Hand-over after the visit to the trailer-parts plant, with the same wish heard at two other customers

They need a six-axis industrial robot arm for arc welding, with the torch hose led through the forearm and wrist instead of hanging outside, where it snags on fixtures. We expect to sell 400 a year.

**The work**
- 4 kg of torch, its centre of mass up to 100 mm ahead of the tool flange. A 15 kg wire feeder also rides on the arm.
- Reach of 1.5 m from the base axis to the wrist centre.
- A whole turn about the base, since parts wait on all sides, and a whole turn of the torch about its own axis.
- At least 150 degrees a second on the three main axes and 250 on the wrist axes.
- The wire tip returns within 0.1 mm, from whichever side it comes.

**What it must fit**
- Hose package up to 45 mm across.
- Torch mount: 56 mm pilot, eight M4 screws on a 69 mm circle, one 4 mm pin.
- Existing plinths, 800 by 550 mm: three M16 bolts evenly on a 500 mm circle, two of them in 35 mm guide sleeves.
- Their cabinet holds the 400 V motor drives and a 24 V supply. One power and one signal lead come from it, with size 16 B heavy-duty connectors.
- The hall hoist allows 280 kg.

**Conditions**
- Two shifts in welding dust and spatter, 5 to 40 °C, IP40.
- It must know its position after a year without mains.
- With the drives off, a fitter must be able to free any axis at the robot itself.

**Money**
Works cost of the arm, without cabinet, below 15,000 euros.

**Our means**
We turn, mill, grind, cut gears, weld, cut and bend sheet, and paint. Outside we can buy castings, forgings, mouldings, extrusions, heat treatment, bearings, motors, reducers, electronics and cable sets.

**Design reasoning**

**What the torch asks of each joint**

I work back from the torch. With the flange 200 mm ahead of axis 5, the payload hangs 300 mm out: 40 N × 0.3 m = 12 N m, plus about 3 for the wrist itself. Axis 5 therefore holds 15 N m, and so does axis 4 when the wrist is bent. Axis 6 sees 4 N m even if the torch hangs 100 mm to one side.

For the reach I set the shoulder 150 mm ahead of the base axis and 486.5 mm above the floor. Then come a 700 mm lower arm, a 110 mm step up and 640 mm to the wrist centre: 150 + 700 + √(110² + 640²) = 1,499 mm.

The shoulder decides the large drives. With the arm level I estimate 29 kg at 0.35 m, 20 at 0.7, 11 at 1.0, 3.5 at 1.4, the torch at 1.65 and the feeder at 0.7. That makes about 57 kg m, or 560 N m. At 150 degrees a second this is 560 × 2.62 / 0.88 = 1.67 kW, so motor 2 gets 1.8 kW. Axis 1 lifts nothing but swings about 68 kg m². Its 1,140 N m peak brings that to speed in 2.62 × 68 / 1,140 = 0.16 s.

**A free line for the hose**

The hose lies on the common line of axes 4 and 6. A forked wrist would need an arm and a bearing on both sides of it, and would leave the hose open only above and below. I put the forearm beam on one side only, so the hose lies open between two 50 mm passages.

That leaves little depth for motor 5. Set across the beam, its 128 mm would reach from y = -94 to +34, straight through the hose. It lies along the beam instead, on a 1:1 bevel gearbox. A toothed belt then drives a 50:1 strain-wave reducer on axis 5. Motor 6 sits beside the hose under a hood whose top is 28 mm from the hose line, so a 45 mm hose has 5.5 mm to spare.

Axis 4 turns on a shaft with an 84 mm bore. A fixed liner, 55 mm outside, guards the hose, and the 14.5 mm between them takes the 8 mm wrist harness.

**Gears for axes 1 and 2**

Motors near 3,900 rpm and joints at 180 degrees a second ask for about 130:1. Two bought hollow reducers for 1,500 N m would be among the dearest items in the arm, so the cost aim sends me to our own gear shop. Two spur stages would need 11.4:1 each. On a 17-tooth pinion of module 2.5, that means a 485 mm wheel. Three stages, 22/92, 16/81 and 17/104, give 129.5:1 with a 260 mm last wheel and leave the centre open for cables. Both axes share the same gears, hub and 120 × 180 mm crossed-roller bearing.

Motor 2 gives 5.7 × 129.5 × 0.88 = 650 N m rated and 1,482 peak, against the 560 needed. Its 12 N m brake holds 1,554 N m at the joint. Twelve M10 screws clamp the last wheel: 12 × 35 kN × 0.1 × 0.044 m = 1,850 N m by friction.

The gears are case-hardened 16MnCr5, hobbed, with ground seats. Grinding the flanks as well would allow less play, but it is one more operation on every gear and I leave it out for cost. The meshes therefore have 0.08 to 0.1 mm of backlash. Eccentric bushes round the shaft bearings close the last two meshes as far as each set allows.

**Lighter drives further out**

A third train of that size would be dead weight at the elbow. Axis 3 gets a bought hollow cycloidal reducer with its own main bearings, behind a 28/92 pair: 240 N m rated, for about 100 needed from forearm, wrist and torch. Axis 4 has a 10:1 planetary gearhead and a 20/130 pair, 54 N m for less than 20 with the one-sided beam counted in. Axis 5 is held to its reducer's 17 N m for 15, the tightest margin. Axis 6 has 28:1 and 36/68, 14 N m for 4.

**Iron below, aluminium above**

The base is cast iron, and the frame and its two gear lids are ductile iron. An aluminium gear case 40 K warmer would open the 151 mm last centres by 0.06 mm more than iron, on top of the backlash. The castings from the lower arm outward are A356, because each kilogram there loads axis 2 and counts on the hoist.

At 400 a year, sand patterns suit these hollow shapes; die-casting tools would be spread over too few pieces, and welded oil cases would have long seams to keep tight. Sand casting asks for draft, 1 degree or more on most outer walls and 1.5 in the trough of the forearm beam, and for milled seats. Flat covers and brackets are laser-cut plate. The wrist hood has 2 mm walls, too thin for a sand casting, so it is moulded in flame-retardant PBT.

**A whole turn, with a stop**

A fixed 28 mm post meeting a 23 mm lug at 125 mm radius would cost (28 + 23) / 125 rad, or 23 degrees. I use a steel lever that swings 22 degrees to either side between cast abutments, so the lug can pass through the full circle. In a hard overrun the lever bends and is replaced.

**Wires through turning joints**

The main harness rises through axis 1 and passes through axes 2 and 3. With its clips closed at mid-range, axis 1 twists 280 mm by 180 degrees, or 640 degrees a metre. Axis 3 twists 235 mm by 158, or 670. Thin wires in a loose braid should take 1,000. At axis 5 there is no such length, so the harness winds as a flat coil on a drum. The wrist harness has its own plugs at the elbow and can be changed alone.

The base holds the resolver board, its battery and six brake buttons, so the plinth needs no extra box.

**Building it**

Each gear lid is centred on its case by mandrels, then drilled and reamed with it, and the two stay together. The frame is built with both trains and motors and bolted to the base. The arm is completed on the bench and hung on the shoulder with twelve M10 screws, reached through the lower arm's cap opening. Boards and harnesses follow, then the covers.

**Verdicts**

Two things called for below, the play-free drive of axis 1 and the 24 V battery box, are not yet in the model that follows, and it can't be released without them.

- *Payload and feeder:* met on the rated torques above, but not yet shown on axis 5. There the weights leave 2 of 17 N m for the hose's pull, which is not counted and has to be measured; if it is more, that axis needs a larger reducer. The life of the wrist bearings is to be tested.
- *Reach:* met, 1,499 mm, which is 1.5 m as rounded.
- *Turns:* met, ±180 degrees at the base and ±200 at the torch.
- *Speed:* met by the drive ratings, 180 degrees a second on the main axes and 320 to 460 at the wrist. At full stretch axis 2 lifts the whole load at 150 with 1.67 of its motor's 1.8 kW, too close for estimated masses, so these must be taken from the model; at 180 it does so only briefly. Cycle times are to be tested.
- *Return within 0.1 mm:* missed. When axis 1 reverses, the last mesh alone can give 0.1 / 130 × 1,800 = 1.4 mm at the torch. Programs must approach a seam from one side, and the figure for that is to be tested. To meet the need from either side, the gears of axis 1 must be preloaded against play and its angle read at the joint itself; which other axes need the same, and what it adds to the cost, has to be worked out.
- *Hose, torch mount, floor bolts and connectors:* met for size; how the hose bears the sharpest bend of the wrist is to be tested.
- *Plinth:* met, 664 × 484 mm on 800 × 550.
- *Mass:* met, about 250 kg of the hoist's 280.
- *IP40 and 5 to 40 °C:* to be tested.
- *Two shifts in dust and spatter:* not shown. The life of gears, bearings and main harness has to be worked out for that duty, and the seals tried in it.
- *A year without mains:* 8.5 Ah at an estimated 0.35 mA is about 33 months; to be tested.
- *Freeing an axis:* met while the cabinet has mains, not yet in a power cut. With the drives off, the cabinet's 24 V feeds the brake buttons. In a power cut it can't, and someone pinned by the arm could not be freed, so every arm must come with a 24 V battery box, kept beside it; the power socket has the contacts for it. The fitter turns off the cabinet's main switch, pulls the power lead from the base and plugs the box in its place; the buttons then work as before. Its two 12 V lead batteries of 1.2 Ah, charged every six months, hold the 0.41 A brake of axis 2 open for 0.6 / 0.41 = 1.5 hours even when half empty. The arm drops when the brake of axis 2 or 3 opens, so an 80 × 50 mm sign below the buttons tells the fitter to prop it first.
- *Cost:* not costed; the parts must be priced against the 15,000 euros before release. Our own gear trains, unground flanks, shared parts and sand castings serve it.

Two weak spots remain. At peak torque I estimate 1,400 MPa on the last flanks of axis 2 with no allowance for shock, so these gears must be recalculated with it, and endurance must be tested. The wrist harness bends more tightly than I would like, at 11 to 12 mm radius round axis 4 and, lying still, at 7 mm inside the drum of axis 5. It is a wear part of unknown life: bending trials must show how long it lasts, and if that is too short, its clips and drum must change to widen the bends.

design.py (build123d, millimetres) builds the pieces and their assembly, and ends with product, the parts list, where each made piece names the folder of its shop programs. Its other words: bodies: what moves as one, the first standing still; joins: how the copies of a body hold; joints: a tree, each at 0 in the pose drawn; stops: copies that meet at the end of a range; couples: gears, screws, belts and cables; followers: pushed along until they touch; order: each copy with the way it comes from, and how far; show: about six seconds of the product at work; stands: false if it is held, hung or bolted down; mounted: what a wall, door or bench holds; pushed: stays until it is moved on; carries: the load of its use; yearly: how many are made in a year; spec: the ratings, loads, sizes and flows of such a product; drives: what moves each axis; tools: tool points with their payload; harnesses: wires and cables with their ends, holds and runs, cut to length; tolerances: datums, sizes and fits that matter, by piece. Part 1 of 5:

FILE: design.py
"""Six-axis hollow-arm welding robot: 4 kg payload, 1.5 m reach, all axes at their zero marks."""
import math
from functools import cache

from build123d import *


X, Y, Z = Vector(1, 0, 0), Vector(0, 1, 0), Vector(0, 0, 1)
CUT, KEEP = Mode.SUBTRACT, Mode.INTERSECT

# Links. The arm points toward -x.
SHOULDER_OFFSET, SHOULDER_HEIGHT = 150, 486.5
LOWER_ARM, ELBOW_OFFSET, UPPER_ARM, WRIST_LENGTH = 700, 110, 640, 200
HOSE_BORE = 50
DRAFT, POCKET_DRAFT = 1, 1.5
SEAT_CUTTER = (50, 4)  # diameter and width of the cut that gives a screw head a flat seat behind a drafted flange
PITCH = {3: 0.5, 4: 0.7, 5: 0.8, 6: 1, 8: 1.25, 10: 1.5, 12: 1.75, 16: 1.5}
CLEARANCE = {3: 3.4, 4: 4.5, 5: 5.5, 6: 6.6, 8: 9, 10: 11}
SOCKET_HEAD = {3: (5.5, 2.5), 4: (7, 3), 5: (8.5, 4), 6: (10, 5), 8: (13, 6), 10: (16, 8)}  # head, key
TIGHT, PLAY = 0.04, 0.04  # on the diameter of a shaft that is pressed in, and of a pilot that slips in
SNUG, CONE_FIT = 0.02, 0.01  # on the diameter of a shaft in its pinion or a stop pin in its seat, and of a k5 journal
DOWEL_ROOM = 0.1  # where a pilot centres a joint, the hole for the free end of its dowel is this much wider
DOWEL_POSITION = 0.02  # the zone for the holes of two dowels that place a piece alone
PILOT_PLAY = 0.02  # on the diameter of the pilots that place a mesh: motors, gearheads and main wheels
NIP, SHIM = 0.5, 0.5  # gap under the rings that clamp outer bearing rings, which come up to 0.12 narrow; middle size of the shims that are picked to take out end play
GASKET, WIDE_GASKET = 1.6, 3.5  # the gaps under the covers and between raw castings
GASKET_FOAM, WIDE_FOAM, COLLAR_FOAM = 2.5, 5, 10
PIPE_PLUG = (10, 1, 8)  # thread, pitch and length of the DIN 906 oil plugs of axes 3 and 4
STUD_BUFFER = (20, 8, 10)  # diameter, height and stud of the buffers of axis 5

# Base, about axis 1 on the floor
BASE_FRONT, BASE_REAR, BASE_HALF, NOSE_X = -277, 371, 242, -12
SOLE_Z, BAND_Z, SILL_Z, TABLE_Z, WING_Z, BOX_Z = 5, 39, 26, 94, 128, 149
NOSE_SIDE = [(BASE_HALF, SOLE_Z), (241, BAND_Z), (233, 83), (226, TABLE_Z)]
NECK = [(132, TABLE_Z - 2), (96, 128), (94, 153)]
WING_X, WING_HALF, BOX_HALF = 163, 225, 148
SLOPE_TOP, SLOPE_FOOT = (260, WING_Z), (353, 41)
VISOR_X, VISOR_Z = 387, (138, 144)
BASE_WALL, NECK_PLATE = 15, 24
FLOOR_BOLT_CIRCLE, FLOOR_BOLT_HOLE, GUIDE_SLEEVE = 500, 18.5, 35  # for three M16 bolts and two 35 mm guide sleeves
SOCKET_Y, SOCKET_SCREWS, SOCKET_WINDOW, SOCKET_EARTH = 198, (103, 32), (82, 36), 36  # for heavy-duty bulkhead housings of size 16 B
BUTTONS_AT, BUTTON_CAP = (202, -188), (62, 18, 10)  # width, height, corner
HATCH, HATCH_Z, HATCH_THICK, SOLE_THICK, SHEET = (276, 120), 74, 6, 1.5, 2
BOARD_PLATE_Z, BOARD_AT, BOARD_SIZE, BOARD_THICK = 20, (275, 0), (100, 140), 1.6
LEVER_AT, LEVER_THICK, LEVER_HALF, LEVER_SWING, LEVER_REACH = (215, 0, 155), 12, 14, 22, 108
LEVER_PIVOT, PIVOT_SUNK, PIVOT_THREAD, LEVER_BACKED = 20, 37.5, (16, 2, 22), 36  # the thread's diameter, pitch and length; how far from the pivot the abutments reach
ZERO_POST = (158, -160)  # on the base, under the pin of the oil pan when axis 1 is at zero
SIGN, SIGN_AT = (80, 50, 4), (210, 32)  # the warning sign below the brake buttons: width, height, corner; its x, and how far up the wing's side it sits

# Gear unit of axes 1 and 2: levels from the hub's output face toward the motor
UNIT1_Z, UNIT2_Y = 151, 156
STAGE1, STAGE2, STAGE3 = (1.25, 22, 92), (1.5, 16, 81), (2.5, 17, 104)  # module, pinion, wheel
SHIFT = {STAGE2[:2]: 0.3, STAGE2[::2]: -0.3, STAGE3[:2]: 0.4, STAGE3[::2]: -0.4}  # profile shift in modules
MAIN_BEARING, MAIN_SEAL, TUBE_SEAL, TAPER_BEARING = (120, 180, 25), (140, 160, 10), (60, 80, 8), (17, 40, 13.25)
BUSH, THROW, SUPPORT_RING = (46, 13), 0.1, (17, 24, 1.5)  # the eccentric bushes round the taper bearings, and the rings that back their cones
W_NOSE, W_SEAL, W_BEARING, W_BOSS, W_DISH, W_FLOOR, W_SPLIT, W_CEILING, W_TUBE_END = 4, 7, 18, 24, 35, 43, 54, 106, 124
W_CLAMP = W_FLOOR - NIP
W_MAIN_WHEEL, W_SECOND_WHEEL, W_FIRST_WHEEL, W_MOTOR_PINION = (44, 72), (73, 93), (94, 104.5), (93, 121)
HUB_BOLT_CIRCLE, WHEEL_BOLT_CIRCLE, WHEEL_DOWEL_CIRCLE, CLAMP_BOLT_CIRCLE = 104, 88, 100, 194
FIRST_SEAT, SECOND_SEAT, MOTOR_SHAFT, SHAFT_BOSS = 20, 30, 14, 32
FINAL_SHAFT_ANGLE = {1: -37.5, 2: -97}
LID_MOUTH, V_RING_SEAT = 146, 170
BUFFER, BUFFER_RADIUS, W_BUFFER, ABUTMENT = (34, 24, 48), 125, 18, 20  # the blocks that stop axis 2: width, height, length
SHOULDER_LUG, SHOULDER_STOPS, SHOULDER_ZERO = (68, 44), {-1: -92, 1: 152}, (-98, 0)  # the lug's angle and width; where axis 2 meets each block; its zero pin hole

# Frame, about axis 1
MOTOR_AT = {1: (166, 38), 2: (-98, -240)}  # from their axes
MOTOR1_Z, MOTOR2_Y = 309, 28
CASE_RADIUS, CASE_TOP, DECK_Z = 152, 262, 301
CASE_PLAN = [(0, 0, CASE_RADIUS), (0, -38, 150), (158, -90, 98), (246, 90, 10)]
CASE_REAR = [(238, -200), (239.5, -146), (245, -60), (250, 160)]
CASE_SECTION = [(-190, CASE_TOP), (-98, 279), (-97.5, 288), (-93, DECK_Z - 2), (102, DECK_Z + 2), (102, 268), (108, 268), (160, 266)]
CASE_ROOM, PINION_ROOM = [(0, 0, 135), (0, -38, 133), (155, -101, 70), (200, 60, 25)], (96, 222, -86, 82, 20)
AIR_CUSHION, AIR_CUSHION_DEPTH = (-108, 84, -86, 88, 30), 8  # keeps air under the deck for the warm oil to swell into
DRUM_RADIUS, DRUM_Y, DRUM_CONE = 164, 29, (100, 14)
SLAB_PLAN = [(0, 0, DRUM_RADIUS + 1), (-109, -150, 56), (-145, -285, 12), (-53, -285, 12)]
SLAB_ROOM, SLAB_FLOOR_Y = [(0, 0, 147), (-108, -150, 39), (-128, -262, 9), (-58, -262, 9)], 42
DUCT_RADIUS, DUCT_SLANT, DUCT_X, DUCT_Y, DUCT_WALL = 89, 42, (-141, 93), (-96, 102), 9
DUCT_COVER_DEPTH, DUCT_COVER_BEVEL, DUCT_SCREW_CIRCLE = 14, 22, 110
EYE_AT, EYE_RADIUS, EYE_HOLE, EYE_Y = (1, 596), 37, 42, (30, 46)
SIDE_PLUG = (8, -196, 222)
FILLER_PLUG = (MOTOR_AT[1][0], DUCT_Y[1], 280)  # above all the gears of axis 1

# Lower arm, about axis 2. Rows: height, half width, inner face, outer face
ARM_ROWS = [(0, 78, 157, 238), (90, 78, 157, 240), (140, 77, 153, 240), (210, 74, 149, 238), (307, 68, 142, 231), (393, 63, 135, 222), (700, 48, 124, 201)]
ARM_PARTING, ARM_WALL = 160, 9
SHOULDER_RADIUS, SHOULDER_Y, SHOULDER_PLATE_Y, SHOULDER_CAP = 92, (154, 243), 176, 140
HEAD_RADIUS, HEAD_Y, HEAD_PLATE_Y, HEAD_CAP = 74, (121, 208), 138, 110
MID_CAP, MID_CAP_Z, MID_CAP_Y = 80, 345, 233

# Arm housing and its cover, about axis 3
DRUM4_RADIUS, DRUM4_X, DRUM4_FLAT = 101, (-92, -38), [(-71, 88), (-109, -40)]
CONE_RADII, CONE_END_X, CONE_FLAT = (54, 47), 3, -33.5
COVER_FRONT, COVER_TOP = DRUM4_X[1] + WIDE_GASKET, ELBOW_OFFSET + CONE_FLAT - WIDE_GASKET
HOUSING_PLAN = [(COVER_FRONT, COVER_TOP, 8), (COVER_FRONT, -72, 20), (-28, -106, 20), (32, -146, 20), (72, -142, 30), (128, -108, 50), (158, -14, 70), (84.5, COVER_TOP, 20)]
HOUSING_Y, COLLAR_Y, COLLAR_TOP = (31, 60), 44, 110
COVER_FACE_Y, COVER_STEP, COVER_WALL, COVER_FLANGE = (-136, -148), (-46, -58), 4, 6
COVER_FACET = [(113, -136, 9), (92, -148, -108), (147, -33, -44)]
COVER_SCREWS = [(-49, -28), (-49, -66), (-36, -112), (-2, -137), (30, -156), (62, -154), (156, -105), (179, -48)]
COVER_BOSS, COVER_LUG, COVER_NOTCH = (-7, 37), (104, 47), (-29, -97)
COVER_SEAM, SEAM_STEP = [(-16, -122, 70), (81, -49, 71), (148, 19, -15)], 0.8
DRUM4_STEPS = [(-73, 1), (-62, 7), (-58, 7.5), (-42, 18), (DRUM4_X[1], 22)]  # x, and how far the drum has narrowed
STAGE_ELBOW, CYCLOID_RATIO, MOTOR3_ANGLE, MOTOR3_Y = (1.5, 28, 92), 36.57, -57, 36
CYCLOID_Y, CYCLOID_FLANGE_Y, CYCLOID_PILOT, CYCLOID_OUTPUT = (66, 124), (78, 92), 146, 120
CYCLOID_CASE_CIRCLE, CYCLOID_OUTPUT_CIRCLE, STOP_AT, STOP_Y, STOP_PIN = 162, 88, (-114, 0), (64, 100, 124), 20
STOP_SLEEVE, ELBOW_LUG_ANGLE = 40, 280.5
FEEDER_SEATS = [(63, 81), (104, 24), (138, -30), (100, -52)]  # four M8 in one milled plane, for the bracket of a 15 kg wire feeder

# Axis 4, along x from above axis 3
ROLL_NOSE_RADIUS, ROLL_NOSE_X, ROLL_LID_X, ROLL_FLANGE_X, ROLL_FLANGE_RADIUS = 80, -125, -100, -138, 79
STAGE_ROLL, GEARHEAD4_RATIO, MOTOR4_ANGLE, GEARHEAD4_X = (1.25, 20, 130), 10, 242, (-62, -10)
ROLL_BEARING, ROLL_BEARING_X, ROLL_WHEEL_X, ROLL_SHAFT_BORE = (100, 125, 13), -114, (-89, -77), 84  # one preloaded crossed roller bearing carries the forearm
GEARHEAD4_FACE, NEEDLE_BEARING = (60, 40, 52), (20, 26, 10)  # diameter, pilot and bolt circle; the HK 2010 that carries the far end of the pinions of axes 4 and 6
NEEDLE_SEAT = NEEDLE_BEARING[1] - TIGHT  # 26 R7, the seat of a drawn cup in aluminium
ROLL_FRONT_SEAL, ROLL_REAR_SEAL, LINER = (110, 130, 8), (95, 110, 7), (55, 2.5, 263.5)
ROLL_STOP, ROLL_STOP_PIN, ROLL_STOP_SLEEVE = (90.5, 193), (8, 36), (7.7, 18, 13)  # radius and angle of the pin on the upper arm that stops axis 4

# Upper arm, pivot housing and wrist, about axis 5. Beam rows: x, half height, face of the side cover, half height there
BEAM_ROWS = [(108, 43, -128, 39), (246, 47, -128, 38), (490, 57, -109, 48)]
BEAM_Y, BEAM_WALL, BEAM_BLOCK = (-100, -60), 5, (136, 53)  # block: its end, half height
ROOT_PLAN, ROOT_ROOF = [(490, 58), (367, 52), (367, -25), (324, -60)], [(-110, -4), (8, 2.5), (38, 13)]  # the roof: y, and how far it has fallen from the top of the beam
BADGE_AT, BADGE_SIZE = (420, 0), (60, 52)
PIVOT_RADIUS, PIVOT_Y, PIVOT_CAP_Y = 52, (-121, -84), -126
WRIST_HUB_RADIUS, WRIST_HUB_Y, WRIST_PLATE_Y, WRIST_Z, WRIST_JOINT_X = 58, (-80, -52), (-76, -70), (-30, 48), -100
WRIST_FLOOR_Y = -70.5  # the raw floor under motor 6
DRUM6_RADIUS, DRUM6_X = 47, (-182, -136)
TOOL_FLANGE, TOOL_BOLT_CIRCLE, TOOL_PILOT = 78, 69, 56  # eight M4 threads, a dowel hole and an H7 pilot
BELT_PITCH, BELT_TEETH, BELT_WIDTH, BELT_Y, PULLEY_TEETH, BELT_CENTRES = 3, 177, 9, -104.5, (40, 30), 212.95  # HTD 3M
BEVEL_BOX, PULLEY_SEAT = (45, 22, 34, 32.5), (23.5, 19)  # cube, pilot, screw square and motor face of the bevel gearbox of motor 5; reach of its shaft, and the length that the pulley takes
WAVE_RATIO, WAVE_Y, WAVE_CASE_CIRCLE, WAVE_OUTPUT_CIRCLE, MOTOR5_Y = 50, -98, 80, 54, -94
STAGE_FLANGE, GEARHEAD6_RATIO, GEARHEAD6_X, FLANGE_BEARING, FLANGE_BEARING_X = (1, 36, 68), 28, -144, (60, 76, 8), -184
GEARHEAD6_SEAT, MOTOR6_ANGLE = 40, 166.2  # motor 6 lies above axis 5, clear of the wires that come through it

# Servo motors: square, length, pilot, bolt circle, screw, flange thickness
BIG_MOTOR, BIG_MOTOR_FLANGE, BIG_MOTOR_NOTCH, BIG_MOTOR_CAP = (96, 136, 80, 120, 8, 12), 108, 18, (39, 52)
BIG_SOCKET_W, BIG_SOCKET_WINDOW = 30, (45, 23, 3)  # how far its sockets lie behind the flange, and the opening round them
MOTOR3, MOTOR4, MOTOR5, MOTOR6 = (80, 123, 70, 90, 5, 8), (60, 102, 50, 70, 4, 6), (40, 128, 30, 46, 3, 5), (38, 104, 30, 46, 3, 5)

MOTOR_KEY, ELBOW_PINION_KEY, ROLL_PINION_KEY, PULLEY_KEY, FLANGE_PINION_KEY = (MOTOR_SHAFT, 25), (MOTOR_SHAFT, 18), (12, 25), (8, 16), (10, 18)  # shaft, length

# What the P-clips hold: the harness in base and frame, in the lower arm, through axis 4, through axis 5, and the battery
MAIN_BUNDLE, ARM_BUNDLE, ROLL_BUNDLE, WRIST_BUNDLE, CELL = 16, 13, 8, 6, 26

A2 = Vector(-SHOULDER_OFFSET, 0, SHOULDER_HEIGHT)
A3 = A2 + Z * LOWER_ARM
A4 = A3 + Z * ELBOW_OFFSET
A5 = A4 - X * UPPER_ARM
SHOULDER = (A2.X, A2.Z)


# ---------------------------------------------------------------- sketches and features
PLANES = {"x": Plane.YZ, "y": Plane.XZ, "z": Plane.XY}


def level(axis, at):
    """The sketch plane across an axis: (y, z) across x, (x, z) across y, (x, y) across z."""
    return PLANES[axis].offset(-at if axis == "y" else at)


def on(axis, at, spots):
    return [level(axis, at).from_local_coords(tuple(spot)[:2]) for spot in spots]


def polar(radius, angle, about=(0, 0)):
    return (about[0] + radius * math.cos(math.radians(angle)), about[1] + radius * math.sin(math.radians(angle)))


def bolt_circle(d, count, first=0, about=(0, 0)):
    return [polar(d / 2, first + k * 360 / count, about) for k in range(count)]


def corners(width, height, about=(0, 0)):
    return [(about[0] + i * width / 2, about[1] + j * height / 2) for i, j in ((-1, -1), (1, -1), (1, 1), (-1, 1))]


def both_sides(points):
    """An outline that is mirrored about its first axis."""
    return [(u, -v, *rest) for u, v, *rest in points] + points[::-1]


def outline(*points):
    """A polygon; a third number rounds that corner."""
    if sum(a[0] * b[1] - a[1] * b[0] for a, b in zip(points, points[1:] + points[:1])) < 0:
        points = points[::-1]
    with BuildSketch() as sketch:
        Polygon(*[point[:2] for point in points], align=None)
        for u, v, radius in (point for point in points if len(point) > 2):
            fillet(sketch.vertices().sort_by_distance((u, v, 0))[0], radius)
    return sketch.sketch


def panel(u0, u1, v0, v1, radius=0):
    return outline(*[(u, v, radius) if radius else (u, v) for u, v in ((u0, v0), (u1, v0), (u1, v1), (u0, v1))])


def square(width, height, radius=0, about=(0, 0)):
    return panel(about[0] - width / 2, about[0] + width / 2, about[1] - height / 2, about[1] + height / 2, radius)


def octagon(width, height, corner, about=(0, 0)):
    u, v = width / 2, height / 2
    return outline(*[(about[0] + a, about[1] + b) for a, b in both_sides([(-u, v - corner), (corner - u, v), (u - corner, v), (u, v - corner)])])


def discs(radius, *spots):
    with BuildSketch() as sketch:
        with Locations(*(spots or [(0, 0)])):
            Circle(radius)
    return sketch.sketch


def hull(*circles):
    """The band round circles (u, v, radius), given counter-clockwise."""
    pairs = list(zip(circles, circles[1:] + circles[:1]))
    normals = [math.degrees(math.atan2(b[1] - a[1], b[0] - a[0]) - math.acos((a[2] - b[2]) / math.dist(a[:2], b[:2]))) for a, b in pairs]
    with BuildSketch() as sketch:
        with BuildLine():
            for k, (a, b) in enumerate(pairs):
                CenterArc(a[:2], a[2], normals[k - 1], (normals[k] - normals[k - 1]) % 360)
                Line(polar(a[2], normals[k], a), polar(b[2], normals[k], b))
        make_face()
    return sketch.sketch


def inset(shape, by):
    return Sketch() + Face(shape.face().outer_wire().offset_2d(-by, kind=Kind.INTERSECTION))


def pad(shape, axis, start, end, draft=0, mode=Mode.ADD):
    """Extrudes a sketch along an axis; with draft it narrows toward the end."""
    plane = level(axis, start)
    height = (start - end) if axis == "y" else (end - start)
    for face in shape.faces():
        face = face if face.normal_at().Z > 0 else -face
        if draft:
            solid = Solid.extrude_taper(face, Z * abs(height), draft)
            add(plane.location * (solid if height > 0 else solid.mirror(Plane.XY)), mode=mode)
        else:
            extrude(plane * face, amount=height, dir=plane.z_dir, mode=mode)


def drafted(shape, axis, parting, *ends, draft=DRAFT, mode=Mode.ADD):
    """Extrudes a sketch from a mould's parting to each end, narrowing as it goes."""
    for end in ends:
        pad(shape, axis, parting, end, draft, mode)


def lean(length, draft=DRAFT):
    return length * math.tan(math.radians(draft))


def chamfered(profile):
    """A half section (radius, level); a third number chamfers that corner."""
    points = []
    for before, point, after in zip(profile[-1:] + profile[:-1], profile, profile[1:] + profile[:1]):
        if len(point) == 2:
            points.append(point)
        else:
            for other in (before, after):
                share = point[2] / math.dist(point[:2], other[:2])
                points.append((point[0] + (other[0] - point[0]) * share, point[1] + (other[1] - point[1]) * share))
    return points


def stand(at, way, across=None):
    """The place of a piece whose z points along way and whose x points across."""
    return Location(Plane(origin=at, z_dir=way, x_dir=across if across is not None else Y if abs(Vector(way).X) > 0.5 else X))


def turn(profile, at=(0, 0, 0), way=Z, mode=Mode.ADD):
    """Revolves a half section about the line through at along way."""
    revolve(stand(at, way) * (Plane.XZ * outline(*chamfered(profile))), Axis(at, way), mode=mode)


def clip_reach(d):
    return d / 2 + (8 if d > 10 else 6.5)


def clip_screw(place, d):
    return (place * Pos(clip_reach(d), 0)).position


def ring(inner, outer, low, high, edge=0.5):
    return [(inner / 2, low, edge), (outer / 2, low, edge), (outer / 2, high, edge), (inner / 2, high, edge)]


def turned(profile):
    with BuildPart() as piece:
        turn(profile)
    return piece.part


# Machined features. spots lie in the face that the tool enters, and way points out of that face.
def drilled(spots, way, d, depth, head=None, sink=0):
    return dict(kind="drill", spots=[Vector(s) for s in spots], way=way, d=d, depth=depth, head=head, sink=sink)


def cleared(spots, way, screw, thickness, head=None, sunk=False):
    return drilled(spots, way, CLEARANCE[screw], thickness + 0.5, head, 2.24 * screw if sunk else 0)


def tapped(spots, way, screw, depth, pitch=None):
    pitch = pitch or PITCH[screw]
    return dict(drilled(spots, way, round(screw - pitch + 0.01, 1), depth + 1.5 * pitch), tap=screw, tap_depth=depth, pitch=pitch)


def oil_port(place, depth):
    """The thread of a pipe plug, drilled on into a gear case."""
    d, pitch, length = PIPE_PLUG
    return dict(tapped([place.position], place.z_axis.direction, d, length + 2, pitch), depth=depth)


def stud_holes(buffers):
    return [tapped([place.position], place.z_axis.direction, 6, STUD_BUFFER[2] + 2) for place in buffers]


def reamed(spots, way, d, depth):
    drill = (d - 0.2, depth + 0.5) if d <= 13 else (d - 0.5, depth)
    return dict(drilled(spots, way, *drill), ream=d, ream_depth=depth)


def match_reamed(spots, way, d, depth):
    """Dowel holes that are drilled and reamed through a lid into its case, with the lid screwed down and mandrels holding their bearing seats in line"""
    return dict(reamed(spots, way, d, depth), kind="match")


def bored(spots, way, *steps):
    """steps: (diameter, depth), the widest first."""
    return dict(kind="bore", spots=[Vector(s) for s in spots], way=way, steps=steps)


def faced(spot, way, alone=False):
    """All faces in this plane, or the one at the spot alone."""
    return dict(kind="face", spots=[Vector(spot)], way=way, alone=alone)


def back_faced(spots, way, away, screw):
    """Seats for screw heads, cut in from a flange's edge; away points from each spot to that edge."""
    reach = SEAT_CUTTER[0] / 2 - SOCKET_HEAD[screw][0] / 2 - 0.5
    return dict(kind="seat", spots=[spot + out * reach for spot, out in zip(spots, away)], way=way, away=away)


def cut_profile(cut):
    if cut["kind"] == "seat":
        return [(0, 0), (SEAT_CUTTER[0] / 2, 0), (SEAT_CUTTER[0] / 2, SEAT_CUTTER[1]), (0, SEAT_CUTTER[1])]
    if cut["kind"] == "bore":
        steps, mouth, point = list(cut["steps"]), 0.5, 0
    else:
        steps, point = [(cut["d"], cut["depth"])], 0.3 * cut["d"]
        for word in ("tap", "ream"):
            if word in cut:
                steps.insert(0, (cut[word], cut[word + "_depth"]))
        if cut["head"]:
            steps.insert(0, cut["head"])
        mouth = (cut["sink"] - steps[0][0]) / 2 if cut["sink"] else 0
    r = steps[0][0] / 2
    profile, top = [(0, 0), (r + mouth, 0)] if mouth else [(0, 0)], mouth
    for d, depth in steps:
        profile, top = profile + [(d / 2, -top), (d / 2, -depth)], depth
    return profile + [(0, -top - point)]


def machine(cuts):
    """Takes bores and holes out of the piece that is being built."""
    for cut in cuts:
        if cut["kind"] != "face":
            tool = turned(cut_profile(cut))
            add([stand(spot, cut["way"]) * tool for spot in cut["spots"]], mode=CUT)


# ---------------------------------------------------------------- gears and keys
KEYS = {8: (3, 3, 1.8), 10: (3, 3, 1.8), 12: (4, 4, 2.5), 14: (5, 5, 3), 20: (6, 6, 3.5), 30: (8, 7, 4), 52: (4, 4, 2.5), 57: (3, 3, 1.8), 100: (6, 6, 3.5)}  # DIN 6885 sections, smaller ones on hollow shafts: width, height, depth in the shaft
# Backlash of each mesh, half of it off either gear. It takes up 0.05 for run-out after the quench, 0.02 for bores and pilots, and 0.01 for a start at 5 C in aluminium;
# the small gears of axis 6 run out by 0.03. Each pair is rolled on a tester after hardening. Lost motion is about 3 arc minutes on axes 1, 2 and 4, less where the bushes can close in, and 6 on axis 6.
BACKLASH = {STAGE1: 0.08, STAGE2: 0.08, STAGE3: 0.1, STAGE_ELBOW: 0.1, STAGE_ROLL: 0.09, STAGE_FLANGE: 0.06}
THINNING = {(module, teeth): play / 2 for (module, *pair), play in BACKLASH.items() for teeth in pair}


def centres(stage):
    return stage[0] * (stage[1] + stage[2]) / 2


def tip(module, teeth):
    return module * (teeth / 2 + 1 + SHIFT.get((module, teeth), 0))


def keyway_top(bore):
    return bore / 2 + KEYS[bore][1] - KEYS[bore][2] + 0.2


def heading(a, b):
    return math.degrees(math.atan2(b[1] - a[1], b[0] - a[0]))


def meshing(stage, wheel_at, pinion_at, wheel_turn=0):
    """How far the pinion is turned so that its teeth stand in the wheel's gaps."""
    line = heading(wheel_at, pinion_at)
    return (line + 180 + 180 / stage[1] + (line - wheel_turn) * stage[2] / stage[1]) % (360 / stage[1])


def tooth_gaps(module, teeth):
    """All that lies outside 20 degree involute teeth, the first of them on +x."""
    pitch, pressure, shift = module * teeth / 2, math.radians(20), SHIFT.get((module, teeth), 0)
    base, root, top = pitch * math.cos(pressure), pitch + (shift - 1.25) * module, pitch + (shift + 1.1) * module
    start = max(base, root)
    radii = [start + (top - start) * (k / 5) ** 1.5 for k in range(6)]

    def half(radius):
        roll = math.acos(min(base / radius, 1))
        return math.degrees((math.pi / 2 + 2 * shift * math.tan(pressure) - THINNING[module, teeth] / module) / teeth + math.tan(pressure) - pressure - math.tan(roll) + roll)

    edges = []
    for k in range(teeth):
        middle, following = k * 360 / teeth, (k + 1) * 360 / teeth
        for side in (-1, 1):
            flank = [Vector(polar(r, middle + side * half(r))) for r in radii]
            edges.append(Edge.make_spline(flank) if teeth < 60 else Edge.make_three_point_arc(flank[0], flank[3], flank[-1]))
            if start > root:
                edges.append(Edge.make_line(*[polar(r, middle + side * half(start)) for r in (root, start)]))
        edges.append(Edge.make_line(polar(top, middle - half(top)), polar(top, middle + half(top))))
        edges.append(Edge.make_line(polar(root, middle + half(start)), polar(root, following - half(start))))
    return Face(Wire.make_circle(top + 1), [Wire(edges)])


def hob(module, teeth, low, high):
    pad(tooth_gaps(module, teeth), "z", low, high, mode=CUT)


def keyway(bore, low, high):
    pad(panel(0, keyway_top(bore), -KEYS[bore][0] / 2, KEYS[bore][0] / 2), "z", low, high, mode=CUT)


def key_shape(shaft, middle, length):
    r = KEYS[shaft][0] / 2
    return hull((0, middle - length / 2 + r, r), (0, middle + length / 2 - r, r))


def keyseat(shaft, middle, length):
    pad(key_shape(shaft, middle, length), "x", shaft / 2 - KEYS[shaft][2], shaft / 2 + 1, mode=CUT)


def gear_blank(module, teeth, bore, width, hub=None):
    """hub: the diameter to which the blank is turned down, and the level where its teeth end."""
    blank = ring(bore, 2 * tip(module, teeth), 0, width)
    return [*blank[:2], (tip(module, teeth), hub[1], 0.5), (hub[0] / 2, hub[1], 0.5), (hub[0] / 2, width, 0.5), blank[-1]] if hub else blank


def keyed_gear(module, teeth, bore, width, hub=None):
    with BuildPart() as gear:
        turn(gear_blank(module, teeth, bore, width, hub))
        hob(module, teeth, 0, width)
        keyway(round(bore), 0, width)
    return gear.part


def train(axis):
    """Where the final shaft, the first shaft and the motor of a gear unit stand, and how far each is turned."""
    final, motor = polar(centres(STAGE3), FINAL_SHAFT_ANGLE[axis]), MOTOR_AT[axis]
    span = math.dist(final, motor)
    aside = math.degrees(math.acos((centres(STAGE2) ** 2 + span ** 2 - centres(STAGE1) ** 2) / (2 * centres(STAGE2) * span)))
    first = polar(centres(STAGE2), heading(final, motor) - aside, final)
    final_turn = meshing(STAGE3, (0, 0), final)
    first_turn = meshing(STAGE2, final, first, final_turn)
    return {"final": (final, final_turn), "first": (first, first_turn), "motor": (motor, meshing(STAGE1, first, motor, first_turn))}


def bushes(axis):
    """Where each shaft's bushes stand and how they are turned: in the middle of their setting, the throw lies across the line of centres."""
    final, first = SHAFTS[axis]
    return [(polar(-THROW, angle, shaft), angle) for shaft, angle in ((final, heading((0, 0), final) + 90), (first, heading(final, first) + 90))]


UNIT = {1: Pos(0, 0, UNIT1_Z), 2: stand(A2 + Y * UNIT2_Y, -Y)}
TRAIN = {axis: train(axis) for axis in UNIT}
SHAFTS = {axis: [TRAIN[axis][shaft][0] for shaft in ("final", "first")] for axis in UNIT}
BUSH_SEATS = {axis: [spot for spot, _ in bushes(axis)] for axis in UNIT}


def in_unit(axis, w, spots):
    return [(UNIT[axis] * Pos(*spot, w)).position for spot in spots]


# ---------------------------------------------------------------- base
SLOPE = Vector(SLOPE_FOOT[0] - SLOPE_TOP[0], 0, SLOPE_FOOT[1] - SLOPE_TOP[1]).normalized()
SLOPE_OUT = SLOPE.cross(Y)
SOCKETS = [stand(((SLOPE_TOP[0] + SLOPE_FOOT[0]) / 2, side * SOCKET_Y, (SLOPE_TOP[1] + SLOPE_FOOT[1]) / 2), SLOPE_OUT, SLOPE) for side in (-1, 1)]
SOCKET_SPOTS = [(socket * Pos(*spot)).position for socket in SOCKETS for spot in corners(*SOCKET_SCREWS)]
FLOOR_BOLTS = bolt_circle(FLOOR_BOLT_CIRCLE, 3, 180)
HUB_BOLTS = bolt_circle(HUB_BOLT_CIRCLE, 12, 15)
HUB_DOWEL = [polar(HUB_BOLT_CIRCLE / 2, 0)]
HATCH_X = BASE_REAR - HATCH_THICK - GASKET
HATCH_SCREWS = [(y, z) for z in (-50, 50) for y in (-128, 0, 128)]
SOLE_SCREWS = both_sides([(-180, 143), (20, 221), (200, 221), (345, 140)])
BOARD_POSTS, EARTH_POST = corners(130, 170, (265, 0)), Vector(343, -85, 70)
BUTTON_SCREWS = [(0, -20.5), (0, 20.5)]
BASE_CLAMP = stand((110, 0, 43), -Z, -Y)  # hangs on a post, so that it is closed from below
LEVER_ENDS = {side: Pos(LEVER_AT[:2]) * Rot(0, 0, -side * LEVER_SWING) * Pos(0, side * (LEVER_HALF - 0.12)) for side in (-1, 1)}
SIGN_OUT = Vector(0, BAND_Z - WING_Z, NOSE_SIDE[1][0] - WING_HALF).normalized()
SIGN_PLACE = stand((SIGN_AT[0], -NOSE_SIDE[1][0], BAND_Z), SIGN_OUT) * Pos(0, SIGN_AT[1])
SIGN_HOLES = [(-35, 0), (35, 0)]
SIGN_SPOTS = [(SIGN_PLACE * Pos(*spot)).position for spot in SIGN_HOLES]
BASE_CUTS = [
    faced((0, 0, 0), -Z), faced((0, 0, UNIT1_Z - NECK_PLATE), -Z), faced((0, 0, BOARD_PLATE_Z + SHEET), -Z),
    bored(on("z", 0, FLOOR_BOLTS[1:]), -Z, (GUIDE_SLEEVE, 10)),
    faced((0, 0, NECK[-1][1]), Z), faced(LEVER_AT, Z),
    bored([(0, 0, NECK[-1][1])], Z, (MAIN_SEAL[0], NECK[-1][1] - UNIT1_Z), (70, NECK_PLATE + 3)),
    drilled(on("z", BAND_Z, FLOOR_BOLTS), Z, FLOOR_BOLT_HOLE, BAND_Z + 1),
    cleared(on("z", UNIT1_Z, HUB_BOLTS), Z, 10, NECK_PLATE), reamed(on("z", UNIT1_Z, HUB_DOWEL), Z, 8 + DOWEL_ROOM, 11),
    bored([LEVER_AT], Z, (LEVER_PIVOT, PIVOT_SUNK)), tapped([Vector(LEVER_AT) - Z * PIVOT_SUNK], Z, PIVOT_THREAD[0], PIVOT_THREAD[2] + 4, PIVOT_THREAD[1]),
    reamed([(*ZERO_POST, BOX_Z)], Z, 8, 12), tapped([EARTH_POST], X, 6, 13.5), tapped([clip_screw(BASE_CLAMP, MAIN_BUNDLE)], -Z, 6, 12),
    tapped(on("z", WING_Z, [Vector(BUTTONS_AT) + Vector(spot) for spot in BUTTON_SCREWS]), Z, 3, 11),
    tapped(SOCKET_SPOTS, SLOPE_OUT, 4, 9.5), tapped(SIGN_SPOTS, SIGN_OUT, 4, 7.5),
    tapped(on("x", HATCH_X, [(y, HATCH_Z + z) for y, z in HATCH_SCREWS]), X, 6, 10.5),
    tapped(on("z", SOLE_Z, SOLE_SCREWS), -Z, 4, 9), tapped(on("z", BOARD_PLATE_Z + SHEET, BOARD_POSTS), -Z, 6, 13)]


def across(side):
    """A section that is mirrored about y = 0."""
    return outline(*side, *[(-y, z) for y, z in side[::-1]])


def round_nose(side, end):
    revolve(level("x", NOSE_X) * outline((0, side[0][1]), *side, (0, side[-1][1])), Axis((NOSE_X, 0, 0), Z), 180)
    pad(across(side), "x", NOSE_X, end)


@cache
def wings(wall=0):
    with BuildPart() as part:
        pad(across([(BASE_HALF - wall, SOLE_Z), (NOSE_SIDE[1][0] - wall, BAND_Z), (WING_HALF - wall / 2, WING_Z - wall)]), "x", WING_X + wall, BASE_REAR - 1.5 * wall)
        foot = [(SLOPE_FOOT[0] + 2, SILL_Z), (BASE_REAR, SILL_Z), (BASE_REAR, 0)] if not wall else [(SLOPE_FOOT[0] - wall, 0)]
        pad(outline((WING_X, 0), (WING_X, BAND_Z), (WING_X + 3, WING_Z), *[(x - 1.2 * wall, z) for x, z in (SLOPE_TOP, SLOPE_FOOT)], *foot), "y", -BASE_HALF, BASE_HALF, mode=KEEP)
    return part.part


@cache
def base_skin():
    with BuildPart() as base:
        round_nose(NOSE_SIDE, WING_X)
        pad(panel(WING_X - 1, WING_X + 4, -190, 190), "z", SOLE_Z, TABLE_Z)
        for notch in (panel(86, WING_X + 5, 186, 260), panel(86, WING_X + 5, -260, -186), panel(-290, -224, -38, 38)):
            pad(notch, "z", TABLE_Z + 1, BAND_Z, 3, CUT)
        pad(panel(BASE_FRONT, -230, -34, 34, 20), "z", SOLE_Z, BAND_Z, 2)
        turn([(0, NECK[0][1]), *NECK, (0, NECK[-1][1])])
        add(wings())
        with BuildPart():  # rear box and the visor over its cover
            pad(outline((WING_X, SOLE_Z), (BASE_REAR, SOLE_Z), (BASE_REAR, VISOR_Z[0]), (VISOR_X, VISOR_Z[0]), (VISOR_X - 1, VISOR_Z[1]), (363, VISOR_Z[1]), (361, BOX_Z), (WING_X + 4, BOX_Z)), "y", -BOX_HALF, BOX_HALF)
            pad(across([(BOX_HALF, SOLE_Z), (BOX_HALF - 3, BOX_Z)]), "x", 0, VISOR_X, mode=KEEP)
        pad(discs(20, LEVER_AT[:2]), "z", BOX_Z, LEVER_AT[2], 5)
        pad(discs(12, ZERO_POST), "z", TABLE_Z, BOX_Z, 1.5)
        for side, end in LEVER_ENDS.items():  # abutments of the stop lever
            pad(end * outline(*[(u, side * v, 3) for u, v in ((-LEVER_BACKED - 3, 0), (-21, 0), (-6, 20), (-6, 56), (-LEVER_BACKED - 3, 56))]), "z", BOX_Z, LEVER_AT[2] + LEVER_THICK + 2, 1.2)
        for foot in (panel(95, 157, 190, 240), panel(95, 157, -240, -190), panel(-274, -228, -26, 26, 14)):
            pad(foot, "z", SOLE_Z, 0, 3)
    return base.part


@cache
def base_room():
    """The hollow under the base"""
    with BuildPart() as room:
        round_nose([(BASE_HALF - BASE_WALL, SOLE_Z), (216, TABLE_Z - BASE_WALL)], 70)
        pad(panel(60, 200, -170, 170), "z", SOLE_Z, TABLE_Z - BASE_WALL)
        turn([(0, 70), (118, 70), (76, 112), (74, UNIT1_Z - NECK_PLATE + 3), (68, UNIT1_Z - NECK_PLATE + 3), (67, UNIT1_Z - NECK_PLATE), (0, UNIT1_Z - NECK_PLATE)])
        add(wings(BASE_WALL))
        pad(panel(WING_X + 28, HATCH_X - BASE_WALL, BASE_WALL - BOX_HALF, BOX_HALF - BASE_WALL, 8), "z", SOLE_Z, BOX_Z - BASE_WALL)
        for angle in (60, 100, 140, 180, 220, 260, 300):  # ribs from the neck to the rim
            pad(Rot(0, 0, angle) * panel(125, 245, -6, 6), "z", 16, TABLE_Z, mode=CUT)
        pad(panel(-260, -208, -54, 54, 10), "z", 0, TABLE_Z, mode=CUT)
        pad(discs(12, *SOLE_SCREWS), "z", 0, 30, mode=CUT)
        pad(discs(10, *BOARD_POSTS), "z", BOARD_PLATE_Z + SHEET, BOX_Z, mode=CUT)
        pad(square(18, 36, 6, (BASE_CLAMP.position.X, -8)), "z", BASE_CLAMP.position.Z, TABLE_Z, mode=CUT)
        pad(discs(27, LEVER_AT[:2]), "z", BOX_Z, LEVER_AT[2] - PIVOT_SUNK - PIVOT_THREAD[2], 3, CUT)
        pad(discs(8, (EARTH_POST.Y, EARTH_POST.Z)), "x", EARTH_POST.X - 13, EARTH_POST.X, mode=CUT)
        pad(square(HATCH[0] - 38, HATCH[1] - 38, 10, (0, HATCH_Z)), "x", HATCH_X - BASE_WALL - 1, HATCH_X)
        pad(square(HATCH[0] + 3, HATCH[1] + 3, 7, (0, HATCH_Z)), "x", HATCH_X, BASE_REAR)
        for socket in SOCKETS:
            extrude(socket * square(*SOCKET_WINDOW, 3), amount=25, dir=-SLOPE_OUT)
        pad(square(36, 22, 6, BUTTONS_AT), "z", WING_Z - BASE_WALL - 1, WING_Z)
    return room.part


@cache
def base_casting():
    return base_skin() - base_room()


def make_base():
    with BuildPart() as base:
        add(base_casting())
        machine(BASE_CUTS)
    return base.part


def plate(shape, thickness, *holes):
    """A flat piece; holes: (diameter, spots)."""
    with BuildPart() as piece:
        pad(shape, "z", 0, thickness)
        for d, spots in holes:
            with Locations(*[(*spot, thickness) for spot in spots]):
                Hole(d / 2)
    return piece.part


SPACER = (6.4, 12, GASKET)  # the washers in the foam gaskets, on which the covers are screwed down
BASE_COVER_CUTS = [cleared(on("z", HATCH_THICK, HATCH_SCREWS), Z, 6, HATCH_THICK, sunk=True)]


def make_base_cover():
    with BuildPart() as cover:
        pad(square(*HATCH, 6), "z", 0, HATCH_THICK)
        machine(BASE_COVER_CUTS)
    return cover.part


def make_base_gasket():
    return plate(square(*HATCH, 6) - square(HATCH[0] - 38, HATCH[1] - 38, 10), GASKET_FOAM, (SPACER[1], HATCH_SCREWS))


def make_sole_plate():
    """Closes the base from below, clear of its three feet"""
    shape = hull((NOSE_X, 0, 233), (352, -223, 10), (352, 223, 10)) - [panel(90, 162, 184, 250, 5), panel(90, 162, -250, -184, 5), panel(-280, -222, -32, 32, 5)]
    return plate(shape, SOLE_THICK, (CLEARANCE[4], SOLE_SCREWS))


BOARD_HOLES = corners(BOARD_SIZE[0] - 10, BOARD_SIZE[1] - 10) + [(-45, 0), (45, 0)]
BATTERY_AT, PLATE_TIE = (280, 112), Pos(172, -62) * Rot(0, 0, 20)
CLINCH_SHANK = 8.7
BATTERY_SCREW = (BATTERY_AT[0], BATTERY_AT[1] - clip_reach(CELL))


def make_board_plate():
    """Carries the measurement board, its battery and a cable tie"""
    shape = panel(150, 340, -96, 96, 8) + square(56, 48, 6, (BATTERY_AT[0], BATTERY_AT[1] - 10)) - [PLATE_TIE * square(3, 7, 1, (side * 5.5, 0)) for side in (-1, 1)]
    return plate(shape, SHEET, (CLEARANCE[6], BOARD_POSTS), (CLINCH_SHANK, [BATTERY_SCREW]), (4.2, [(BOARD_AT[0] + u, v) for u, v in BOARD_HOLES]))


def make_measurement_board():
    return plate(square(*BOARD_SIZE), BOARD_THICK, (3.2, BOARD_HOLES))


BUTTON_BOARD, BUTTON_SEAT, GUARD_SPACER, GUARD_THICK = (50, 50, 8), 6, (3.2, 6, 5), 3
GUARD_Z = BUTTON_SEAT + BOARD_THICK + GUARD_SPACER[2]
GUARD_CUTS = [cleared(on("z", GUARD_THICK, BUTTON_SCREWS), Z, 3, GUARD_THICK, sunk=True)]
BUTTONS = [(u, v) for v in (-9, 9) for u in (-15, 0, 15)]


def make_brake_board():
    return plate(octagon(*BUTTON_BOARD), BOARD_THICK, (3.2, BUTTON_SCREWS))


def make_centring_piece():
    """Seats the brake release board and holds its cap"""
    width, _, corner = BUTTON_CAP
    return plate(octagon(width - 5, width - 5, corner - 1.5) - square(36, 22, 6), BUTTON_SEAT, (4.5, BUTTON_SCREWS))


def guard_plate():
    return plate(octagon(53, 53, 8), GUARD_THICK, (12, BUTTONS))


def make_button_guard():
    """Each brake button lies 3 below it, in a finger hole of its own"""
    with BuildPart() as guard:
        add(guard_plate())
        machine(GUARD_CUTS)
    return guard.part


def make_button_cap():
    """A dust cap that the guard backs; it is pulled off to reach the buttons."""
    width, height, corner = BUTTON_CAP
    with BuildPart() as cap:
        pad(octagon(width, width, corner), "z", 0, height, 1)
        pad(octagon(width - 6.5, width - 6.5, corner - 1.9), "z", 0, height - 2, 1, CUT)  # stretches over the centring piece
    return cap.part


def make_warning_sign():
    """Tells the fitter to prop the arm before a brake button lets it drop"""
    return plate(square(*SIGN), SHEET, (CLEARANCE[4], SIGN_HOLES))


LEVER_CUTS = [reamed([(0, 0, LEVER_THICK)], Z, LEVER_PIVOT, LEVER_THICK + 1)]


def lever_outline():
    return outline(*both_sides([(-LEVER_REACH, 6, 4), (-LEVER_BACKED - 12, LEVER_HALF), (-19, LEVER_HALF), (-10, 19, 10), (8, 19, 10), (20, 9), (54, 12, 5)]))


def make_stop_lever():
    """Swings aside between two abutments, so that axis 1 has a whole turn. The motor's peak torque bends it to 180 MPa. An overrun at full speed, 335 J,
    folds it 23 degrees over the abutment at 835 N m, with 23 kN on the pivot, and it is then replaced."""
    with BuildPart() as lever:
        pad(lever_outline(), "z", 0, LEVER_THICK)
        machine(LEVER_CUTS)
    return lever.part


# ---------------------------------------------------------------- frame
SPLIT1_Z, SPLIT2_Y = UNIT1_Z + W_SPLIT, UNIT2_Y - W_SPLIT
PAN_THICK, GEAR_COVER_THICK = 9, 7
PAN_BOLTS = [polar(143.5, angle) for angle in (65, 100, 135, 168)] + [polar(141.5, angle, (0, -38)) for angle in (202, 225, 250)]

PAN_SCREWS = [(45, -179.5), (135, -179.5), (215, -153), (235, -60), (237, 50), (150, 112)]
GEAR_COVER_SCREWS = [polar(156, angle) for angle in (-30, 10, 50, 90, 130, 170)] + [(-156, -100), (-151, -225), (-118, -284), (-78, -284), (-12, -241), (62, -163)]
CASE_DOWELS = {1: [(90, -179.5), (205, 96)], 2: [polar(156, 70), (-98, -284)]}
BIG_MOTOR_SCREWS = {axis: bolt_circle(BIG_MOTOR[3], 4, 45, MOTOR_AT[axis]) for axis in UNIT}
MOTOR_W = {1: MOTOR1_Z - UNIT1_Z, 2: UNIT2_Y - MOTOR2_Y}
DUCT_SCREWS = bolt_circle(DUCT_SCREW_CIRCLE, 3, 30, SHOULDER)
FRAME_CLAMP = stand((-42, -32, 392), -Y, (0.8, 0, 0.6))
FRAME_CLAMP_SCREW = clip_screw(FRAME_CLAMP, MAIN_BUNDLE)
MOTOR2_Z = SHOULDER_HEIGHT + MOTOR_AT[2][1]
PLUG1_AT, PLUG2_AT, PLUG2_HOLE = (MOTOR_AT[1][1], MOTOR1_Z + BIG_SOCKET_W), (MOTOR2_Y - BIG_SOCKET_W, MOTOR2_Z), (2, 326)  # y and z
PLUG_HOOD_X, PLUG_HOOD_Z, PLUG_HOOD_WIDTH, PLUG_SILL_X = (97.7, 117.7), (321.5, 360.5), 67, 111.2  # the lid over the plugs of motor 1, and the edge of the sill that it stands on
PLUG_HOOD_SCREWS = [(104.5, PLUG1_AT[0] + side * (PLUG_HOOD_WIDTH + BIG_SOCKET_WINDOW[0]) / 4) for side in (-1, 1)]
POCKET, POCKET_AT, POCKET_Y = (38, 144, 4), (-173, 280), (PLUG2_AT[0] - BIG_SOCKET_WINDOW[1] / 2, 14)  # terminal box of motor 2: its rim, and its face and floor
POCKET_SCREWS = [(POCKET_AT[0], POCKET_AT[1] + side * 65.5) for side in (-1, 1)]
VENT_WAY = -Vector(*polar(1, 25), math.tan(math.radians(28))).normalized()  # drillings that let the air out above the upper taper bearings of axis 1
VENTS = [spot + VENT_WAY * 6 for spot in in_unit(1, W_CEILING + TAPER_BEARING[2] + SHIM, [polar(8.5, 25, shaft) for shaft in SHAFTS[1]])]


def gear_case_cuts(axis, out):
    return [faced(in_unit(axis, W_SPLIT, [(0, 0)])[0], out),
            bored(in_unit(axis, W_CEILING, [(0, 0)]), out, (TUBE_SEAL[1], 12), (64, 21)),
            bored(in_unit(axis, W_CEILING, BUSH_SEATS[axis]), out, (BUSH[0], TAPER_BEARING[2] + SHIM)),
            tapped(in_unit(axis, W_SPLIT, PAN_BOLTS + PAN_SCREWS if axis == 1 else GEAR_COVER_SCREWS), out, 8, 18),
            match_reamed(in_unit(axis, W_SPLIT, CASE_DOWELS[axis]), out, 8, 14),
            faced(in_unit(axis, MOTOR_W[axis], [MOTOR_AT[axis]])[0], -out, alone=True),
            bored(in_unit(axis, MOTOR_W[axis], [MOTOR_AT[axis]]), -out, (BIG_MOTOR[2], 4.6), (38, 23)),
            tapped(in_unit(axis, MOTOR_W[axis], BIG_MOTOR_SCREWS[axis]), -out, 8, 15)]


FRAME_CUTS = [*gear_case_cuts(1, -Z), *gear_case_cuts(2, Y),
              faced((0, DUCT_Y[0], 0), -Y), tapped(on("y", DUCT_Y[0], DUCT_SCREWS), -Y, 6, 14), tapped([FRAME_CLAMP_SCREW], -Y, 6, 12),
              faced(SIDE_PLUG, -Y, alone=True), tapped([SIDE_PLUG], -Y, 16, 28), tapped([FILLER_PLUG], Y, 16, 24),
              faced(on("y", POCKET_Y[0], POCKET_SCREWS)[0], -Y, alone=True), tapped(on("y", POCKET_Y[0], POCKET_SCREWS), -Y, 4, 11.5),
              tapped(on("z", PLUG_HOOD_Z[0], PLUG_HOOD_SCREWS), Z, 5, 12.5), drilled(VENTS, VENT_WAY, 5, 35)]


def case_plan():
    return hull(*CASE_PLAN) & outline((-200, 160), (-200, -200), *CASE_REAR)


def duct_plan(shrink=0, foot=DECK_Z - 1):
    """The slanted cable duct from axis 2 down to the deck, seen from the side."""
    r, (front, rear) = DUCT_RADIUS - shrink, (DUCT_X[0] + shrink, DUCT_X[1] - shrink)
    upper, lower = polar(r, 90 - DUCT_SLANT, SHOULDER), polar(r, 270 - DUCT_SLANT, SHOULDER)
    fall = math.tan(math.radians(DUCT_SLANT))
    knee, throat = (rear, upper[1] - (rear - upper[0]) * fall), (front, lower[1] - (front - lower[0]) * fall)
    with BuildSketch() as plan:
        with BuildLine():
            CenterArc(SHOULDER, r, 90 - DUCT_SLANT, 180)
            Polyline(lower, throat, (front, foot), (rear, foot), knee, upper)
        make_face()
        fillet(plan.vertices().sort_by_distance((*knee, 0))[0], 55 - shrink)
        fillet(plan.vertices().sort_by_distance((*throat, 0))[0], 36 + shrink)
    return plan.sketch


def at_shoulder(shape):
    return Pos(*SHOULDER) * shape


def slab_room():
    """The oil room of axis 2, eased round its second and first wheel."""
    return at_shoulder(hull(*SLAB_ROOM) + [discs(tip(*stage[::2]) + 3, shaft) for stage, shaft in zip((STAGE2, STAGE1), SHAFTS[2])])


def eye_plan():
    return hull((*EYE_AT, EYE_RADIUS), (-110, 619, 20), (-11, 505, 20))


@cache
def frame_skin():
    with BuildPart() as frame:
        pad(case_plan(), "z", SPLIT1_Z, DECK_Z + 5)
        pad(outline((160, SPLIT1_Z), (-190, SPLIT1_Z), *CASE_SECTION), "x", -200, 260, mode=KEEP)
        pad(panel(-160, DUCT_X[0], -120, 120), "z", 270, DECK_Z + 5, mode=CUT)
        pad(outline((-151.5, -8), (-100, -8), (-100, DUCT_Y[1]), (-154, DUCT_Y[1])), "z", SPLIT1_Z, 270)
        loft([level("y", DUCT_Y[0]) * duct_plan(foot=270), level("y", DUCT_Y[1]) * duct_plan(-3.5, 270)], ruled=True)
        pad(at_shoulder(hull(*SLAB_PLAN)), "y", SPLIT2_Y, DRUM_Y + 1, DRAFT)
        turn([(0, DRUM_CONE[1]), DRUM_CONE, (DRUM_RADIUS - 1, DRUM_Y + 1), (0, DRUM_Y + 1)], A2, Y)
        pad(at_shoulder(square(108, 108, 8, MOTOR_AT[2])), "y", DRUM_Y + 1, MOTOR2_Y)
        pad(outline((111.5, -21), (225, -21), (227.5, DUCT_Y[1]), (111.5, DUCT_Y[1])), "z", DECK_Z - 5, MOTOR1_Z)
        pad(eye_plan() - discs(EYE_HOLE / 2 - 0.6, EYE_AT), "y", EYE_Y[1], EYE_Y[0], 2)
        sides = [PLUG1_AT[0] + side * (PLUG_HOOD_WIDTH / 2 + 1) for side in (-1, 1)]  # sill and gasket land of the plug hood
        pad(panel(*sides, DECK_Z - 5, PLUG_HOOD_Z[0]), "x", DUCT_X[1] - 2, PLUG_SILL_X)
        pad(panel(*sides, DECK_Z - 5, MOTOR1_Z), "x", PLUG_SILL_X, PLUG_SILL_X + 1)
        pad(panel(*sides, PLUG_HOOD_Z[0], PLUG_HOOD_Z[1] + 1), "x", DUCT_X[1] - 2, PLUG_HOOD_X[0] - GASKET)
        pad(square(*POCKET, POCKET_AT), "y", POCKET_Y[0], DRUM_Y + 2)
        pad(square(22, POCKET[1], 0, (DUCT_X[0] - 9, POCKET_AT[1])), "y", POCKET_Y[0] + 5, DRUM_Y + 2)
        pad(discs(15, SIDE_PLUG[::2]), "y", -180, SIDE_PLUG[1], 2)
    return frame.part


@cache
def frame_room():
    """Two oil rooms and the dry cable duct between them"""
    with BuildPart() as room:
        pad(duct_plan(DUCT_WALL, DECK_Z + 8), "y", DUCT_Y[0], 30)
        pad(panel(-120, DUCT_X[1] - DUCT_WALL, -84, 30, 10), "z", UNIT1_Z + W_TUBE_END + 2, 340)
        pad(outline((-60, 277), (84, 277), (84, 385, 20), (30, 435, 8), (5, 385), (-60, 322, 8)), "y", 10, 90)
        pad(square(*BIG_SOCKET_WINDOW, PLUG1_AT), "x", 70, MOTOR_AT[1][0] - BIG_MOTOR_FLANGE / 2)
        pad(square(POCKET[0] - 11, POCKET[1] - 26, 5, POCKET_AT), "y", *POCKET_Y)
        pad(square(2 * BIG_SOCKET_WINDOW[1], BIG_SOCKET_WINDOW[0], 3, (POCKET_Y[0], MOTOR2_Z)), "x", POCKET_AT[0], POCKET_AT[0] - POCKET[0] / 2)
        pad(discs(11, PLUG2_HOLE), "x", POCKET_AT[0], -110)
        pad(discs(12, *DUCT_SCREWS), "y", 31, DUCT_Y[0] - 1, DRAFT, CUT)  # posts of the cover's screws
        pad(hull((FRAME_CLAMP.position.X, FRAME_CLAMP.position.Z, 10), (FRAME_CLAMP_SCREW.X, FRAME_CLAMP_SCREW.Z, 10)), "y", 31, FRAME_CLAMP_SCREW.Y, DRAFT, CUT)
        with BuildPart():
            pad(hull(*CASE_ROOM), "z", SPLIT1_Z, UNIT1_Z + W_CEILING)
            bosses = discs(SHAFT_BOSS, *SHAFTS[1]) + hull(*[(*shaft, 8) for shaft in SHAFTS[1]]) + discs(52)
            pad(panel(*PINION_ROOM) - bosses, "z", SPLIT1_Z, MOTOR1_Z - 22)
            pad(panel(*AIR_CUSHION) - bosses, "z", SPLIT1_Z, UNIT1_Z + W_CEILING + AIR_CUSHION_DEPTH)
        with BuildPart():
            pad(slab_room(), "y", SLAB_FLOOR_Y, SPLIT2_Y)
            for boss in (discs(50), discs(SHAFT_BOSS, *SHAFTS[2]), square(112, 112, 12, MOTOR_AT[2])):
                pad(at_shoulder(boss), "y", 40, UNIT2_Y - W_CEILING, mode=CUT)
    return room.part


@cache
def frame_casting():
    return frame_skin() - frame_room()


def make_frame():
    with BuildPart() as frame:
        add(frame_casting())
        machine(FRAME_CUTS)
    return frame.part


DUCT_COVER_Y = (DUCT_Y[0] - GASKET, DUCT_Y[0] - GASKET - DUCT_COVER_DEPTH)
FRAME_COVER_CUTS = [faced((0, DUCT_COVER_Y[0], 0), Y), cleared(on("y", DUCT_COVER_Y[1], DUCT_SCREWS), -Y, 6, DUCT_COVER_DEPTH, head=(24, 3.5))]


@cache
def frame_cover_skin():
    rim, face = DUCT_COVER_Y
    with BuildPart() as cover:
        loft([level("y", y) * duct_plan(shrink, DECK_Z - 1 + lift) for y, shrink, lift in ((rim, 0, 0), (rim - 3, 0.2, 0.2), (face, DUCT_COVER_BEVEL, 6))], ruled=True)
    return cover.part
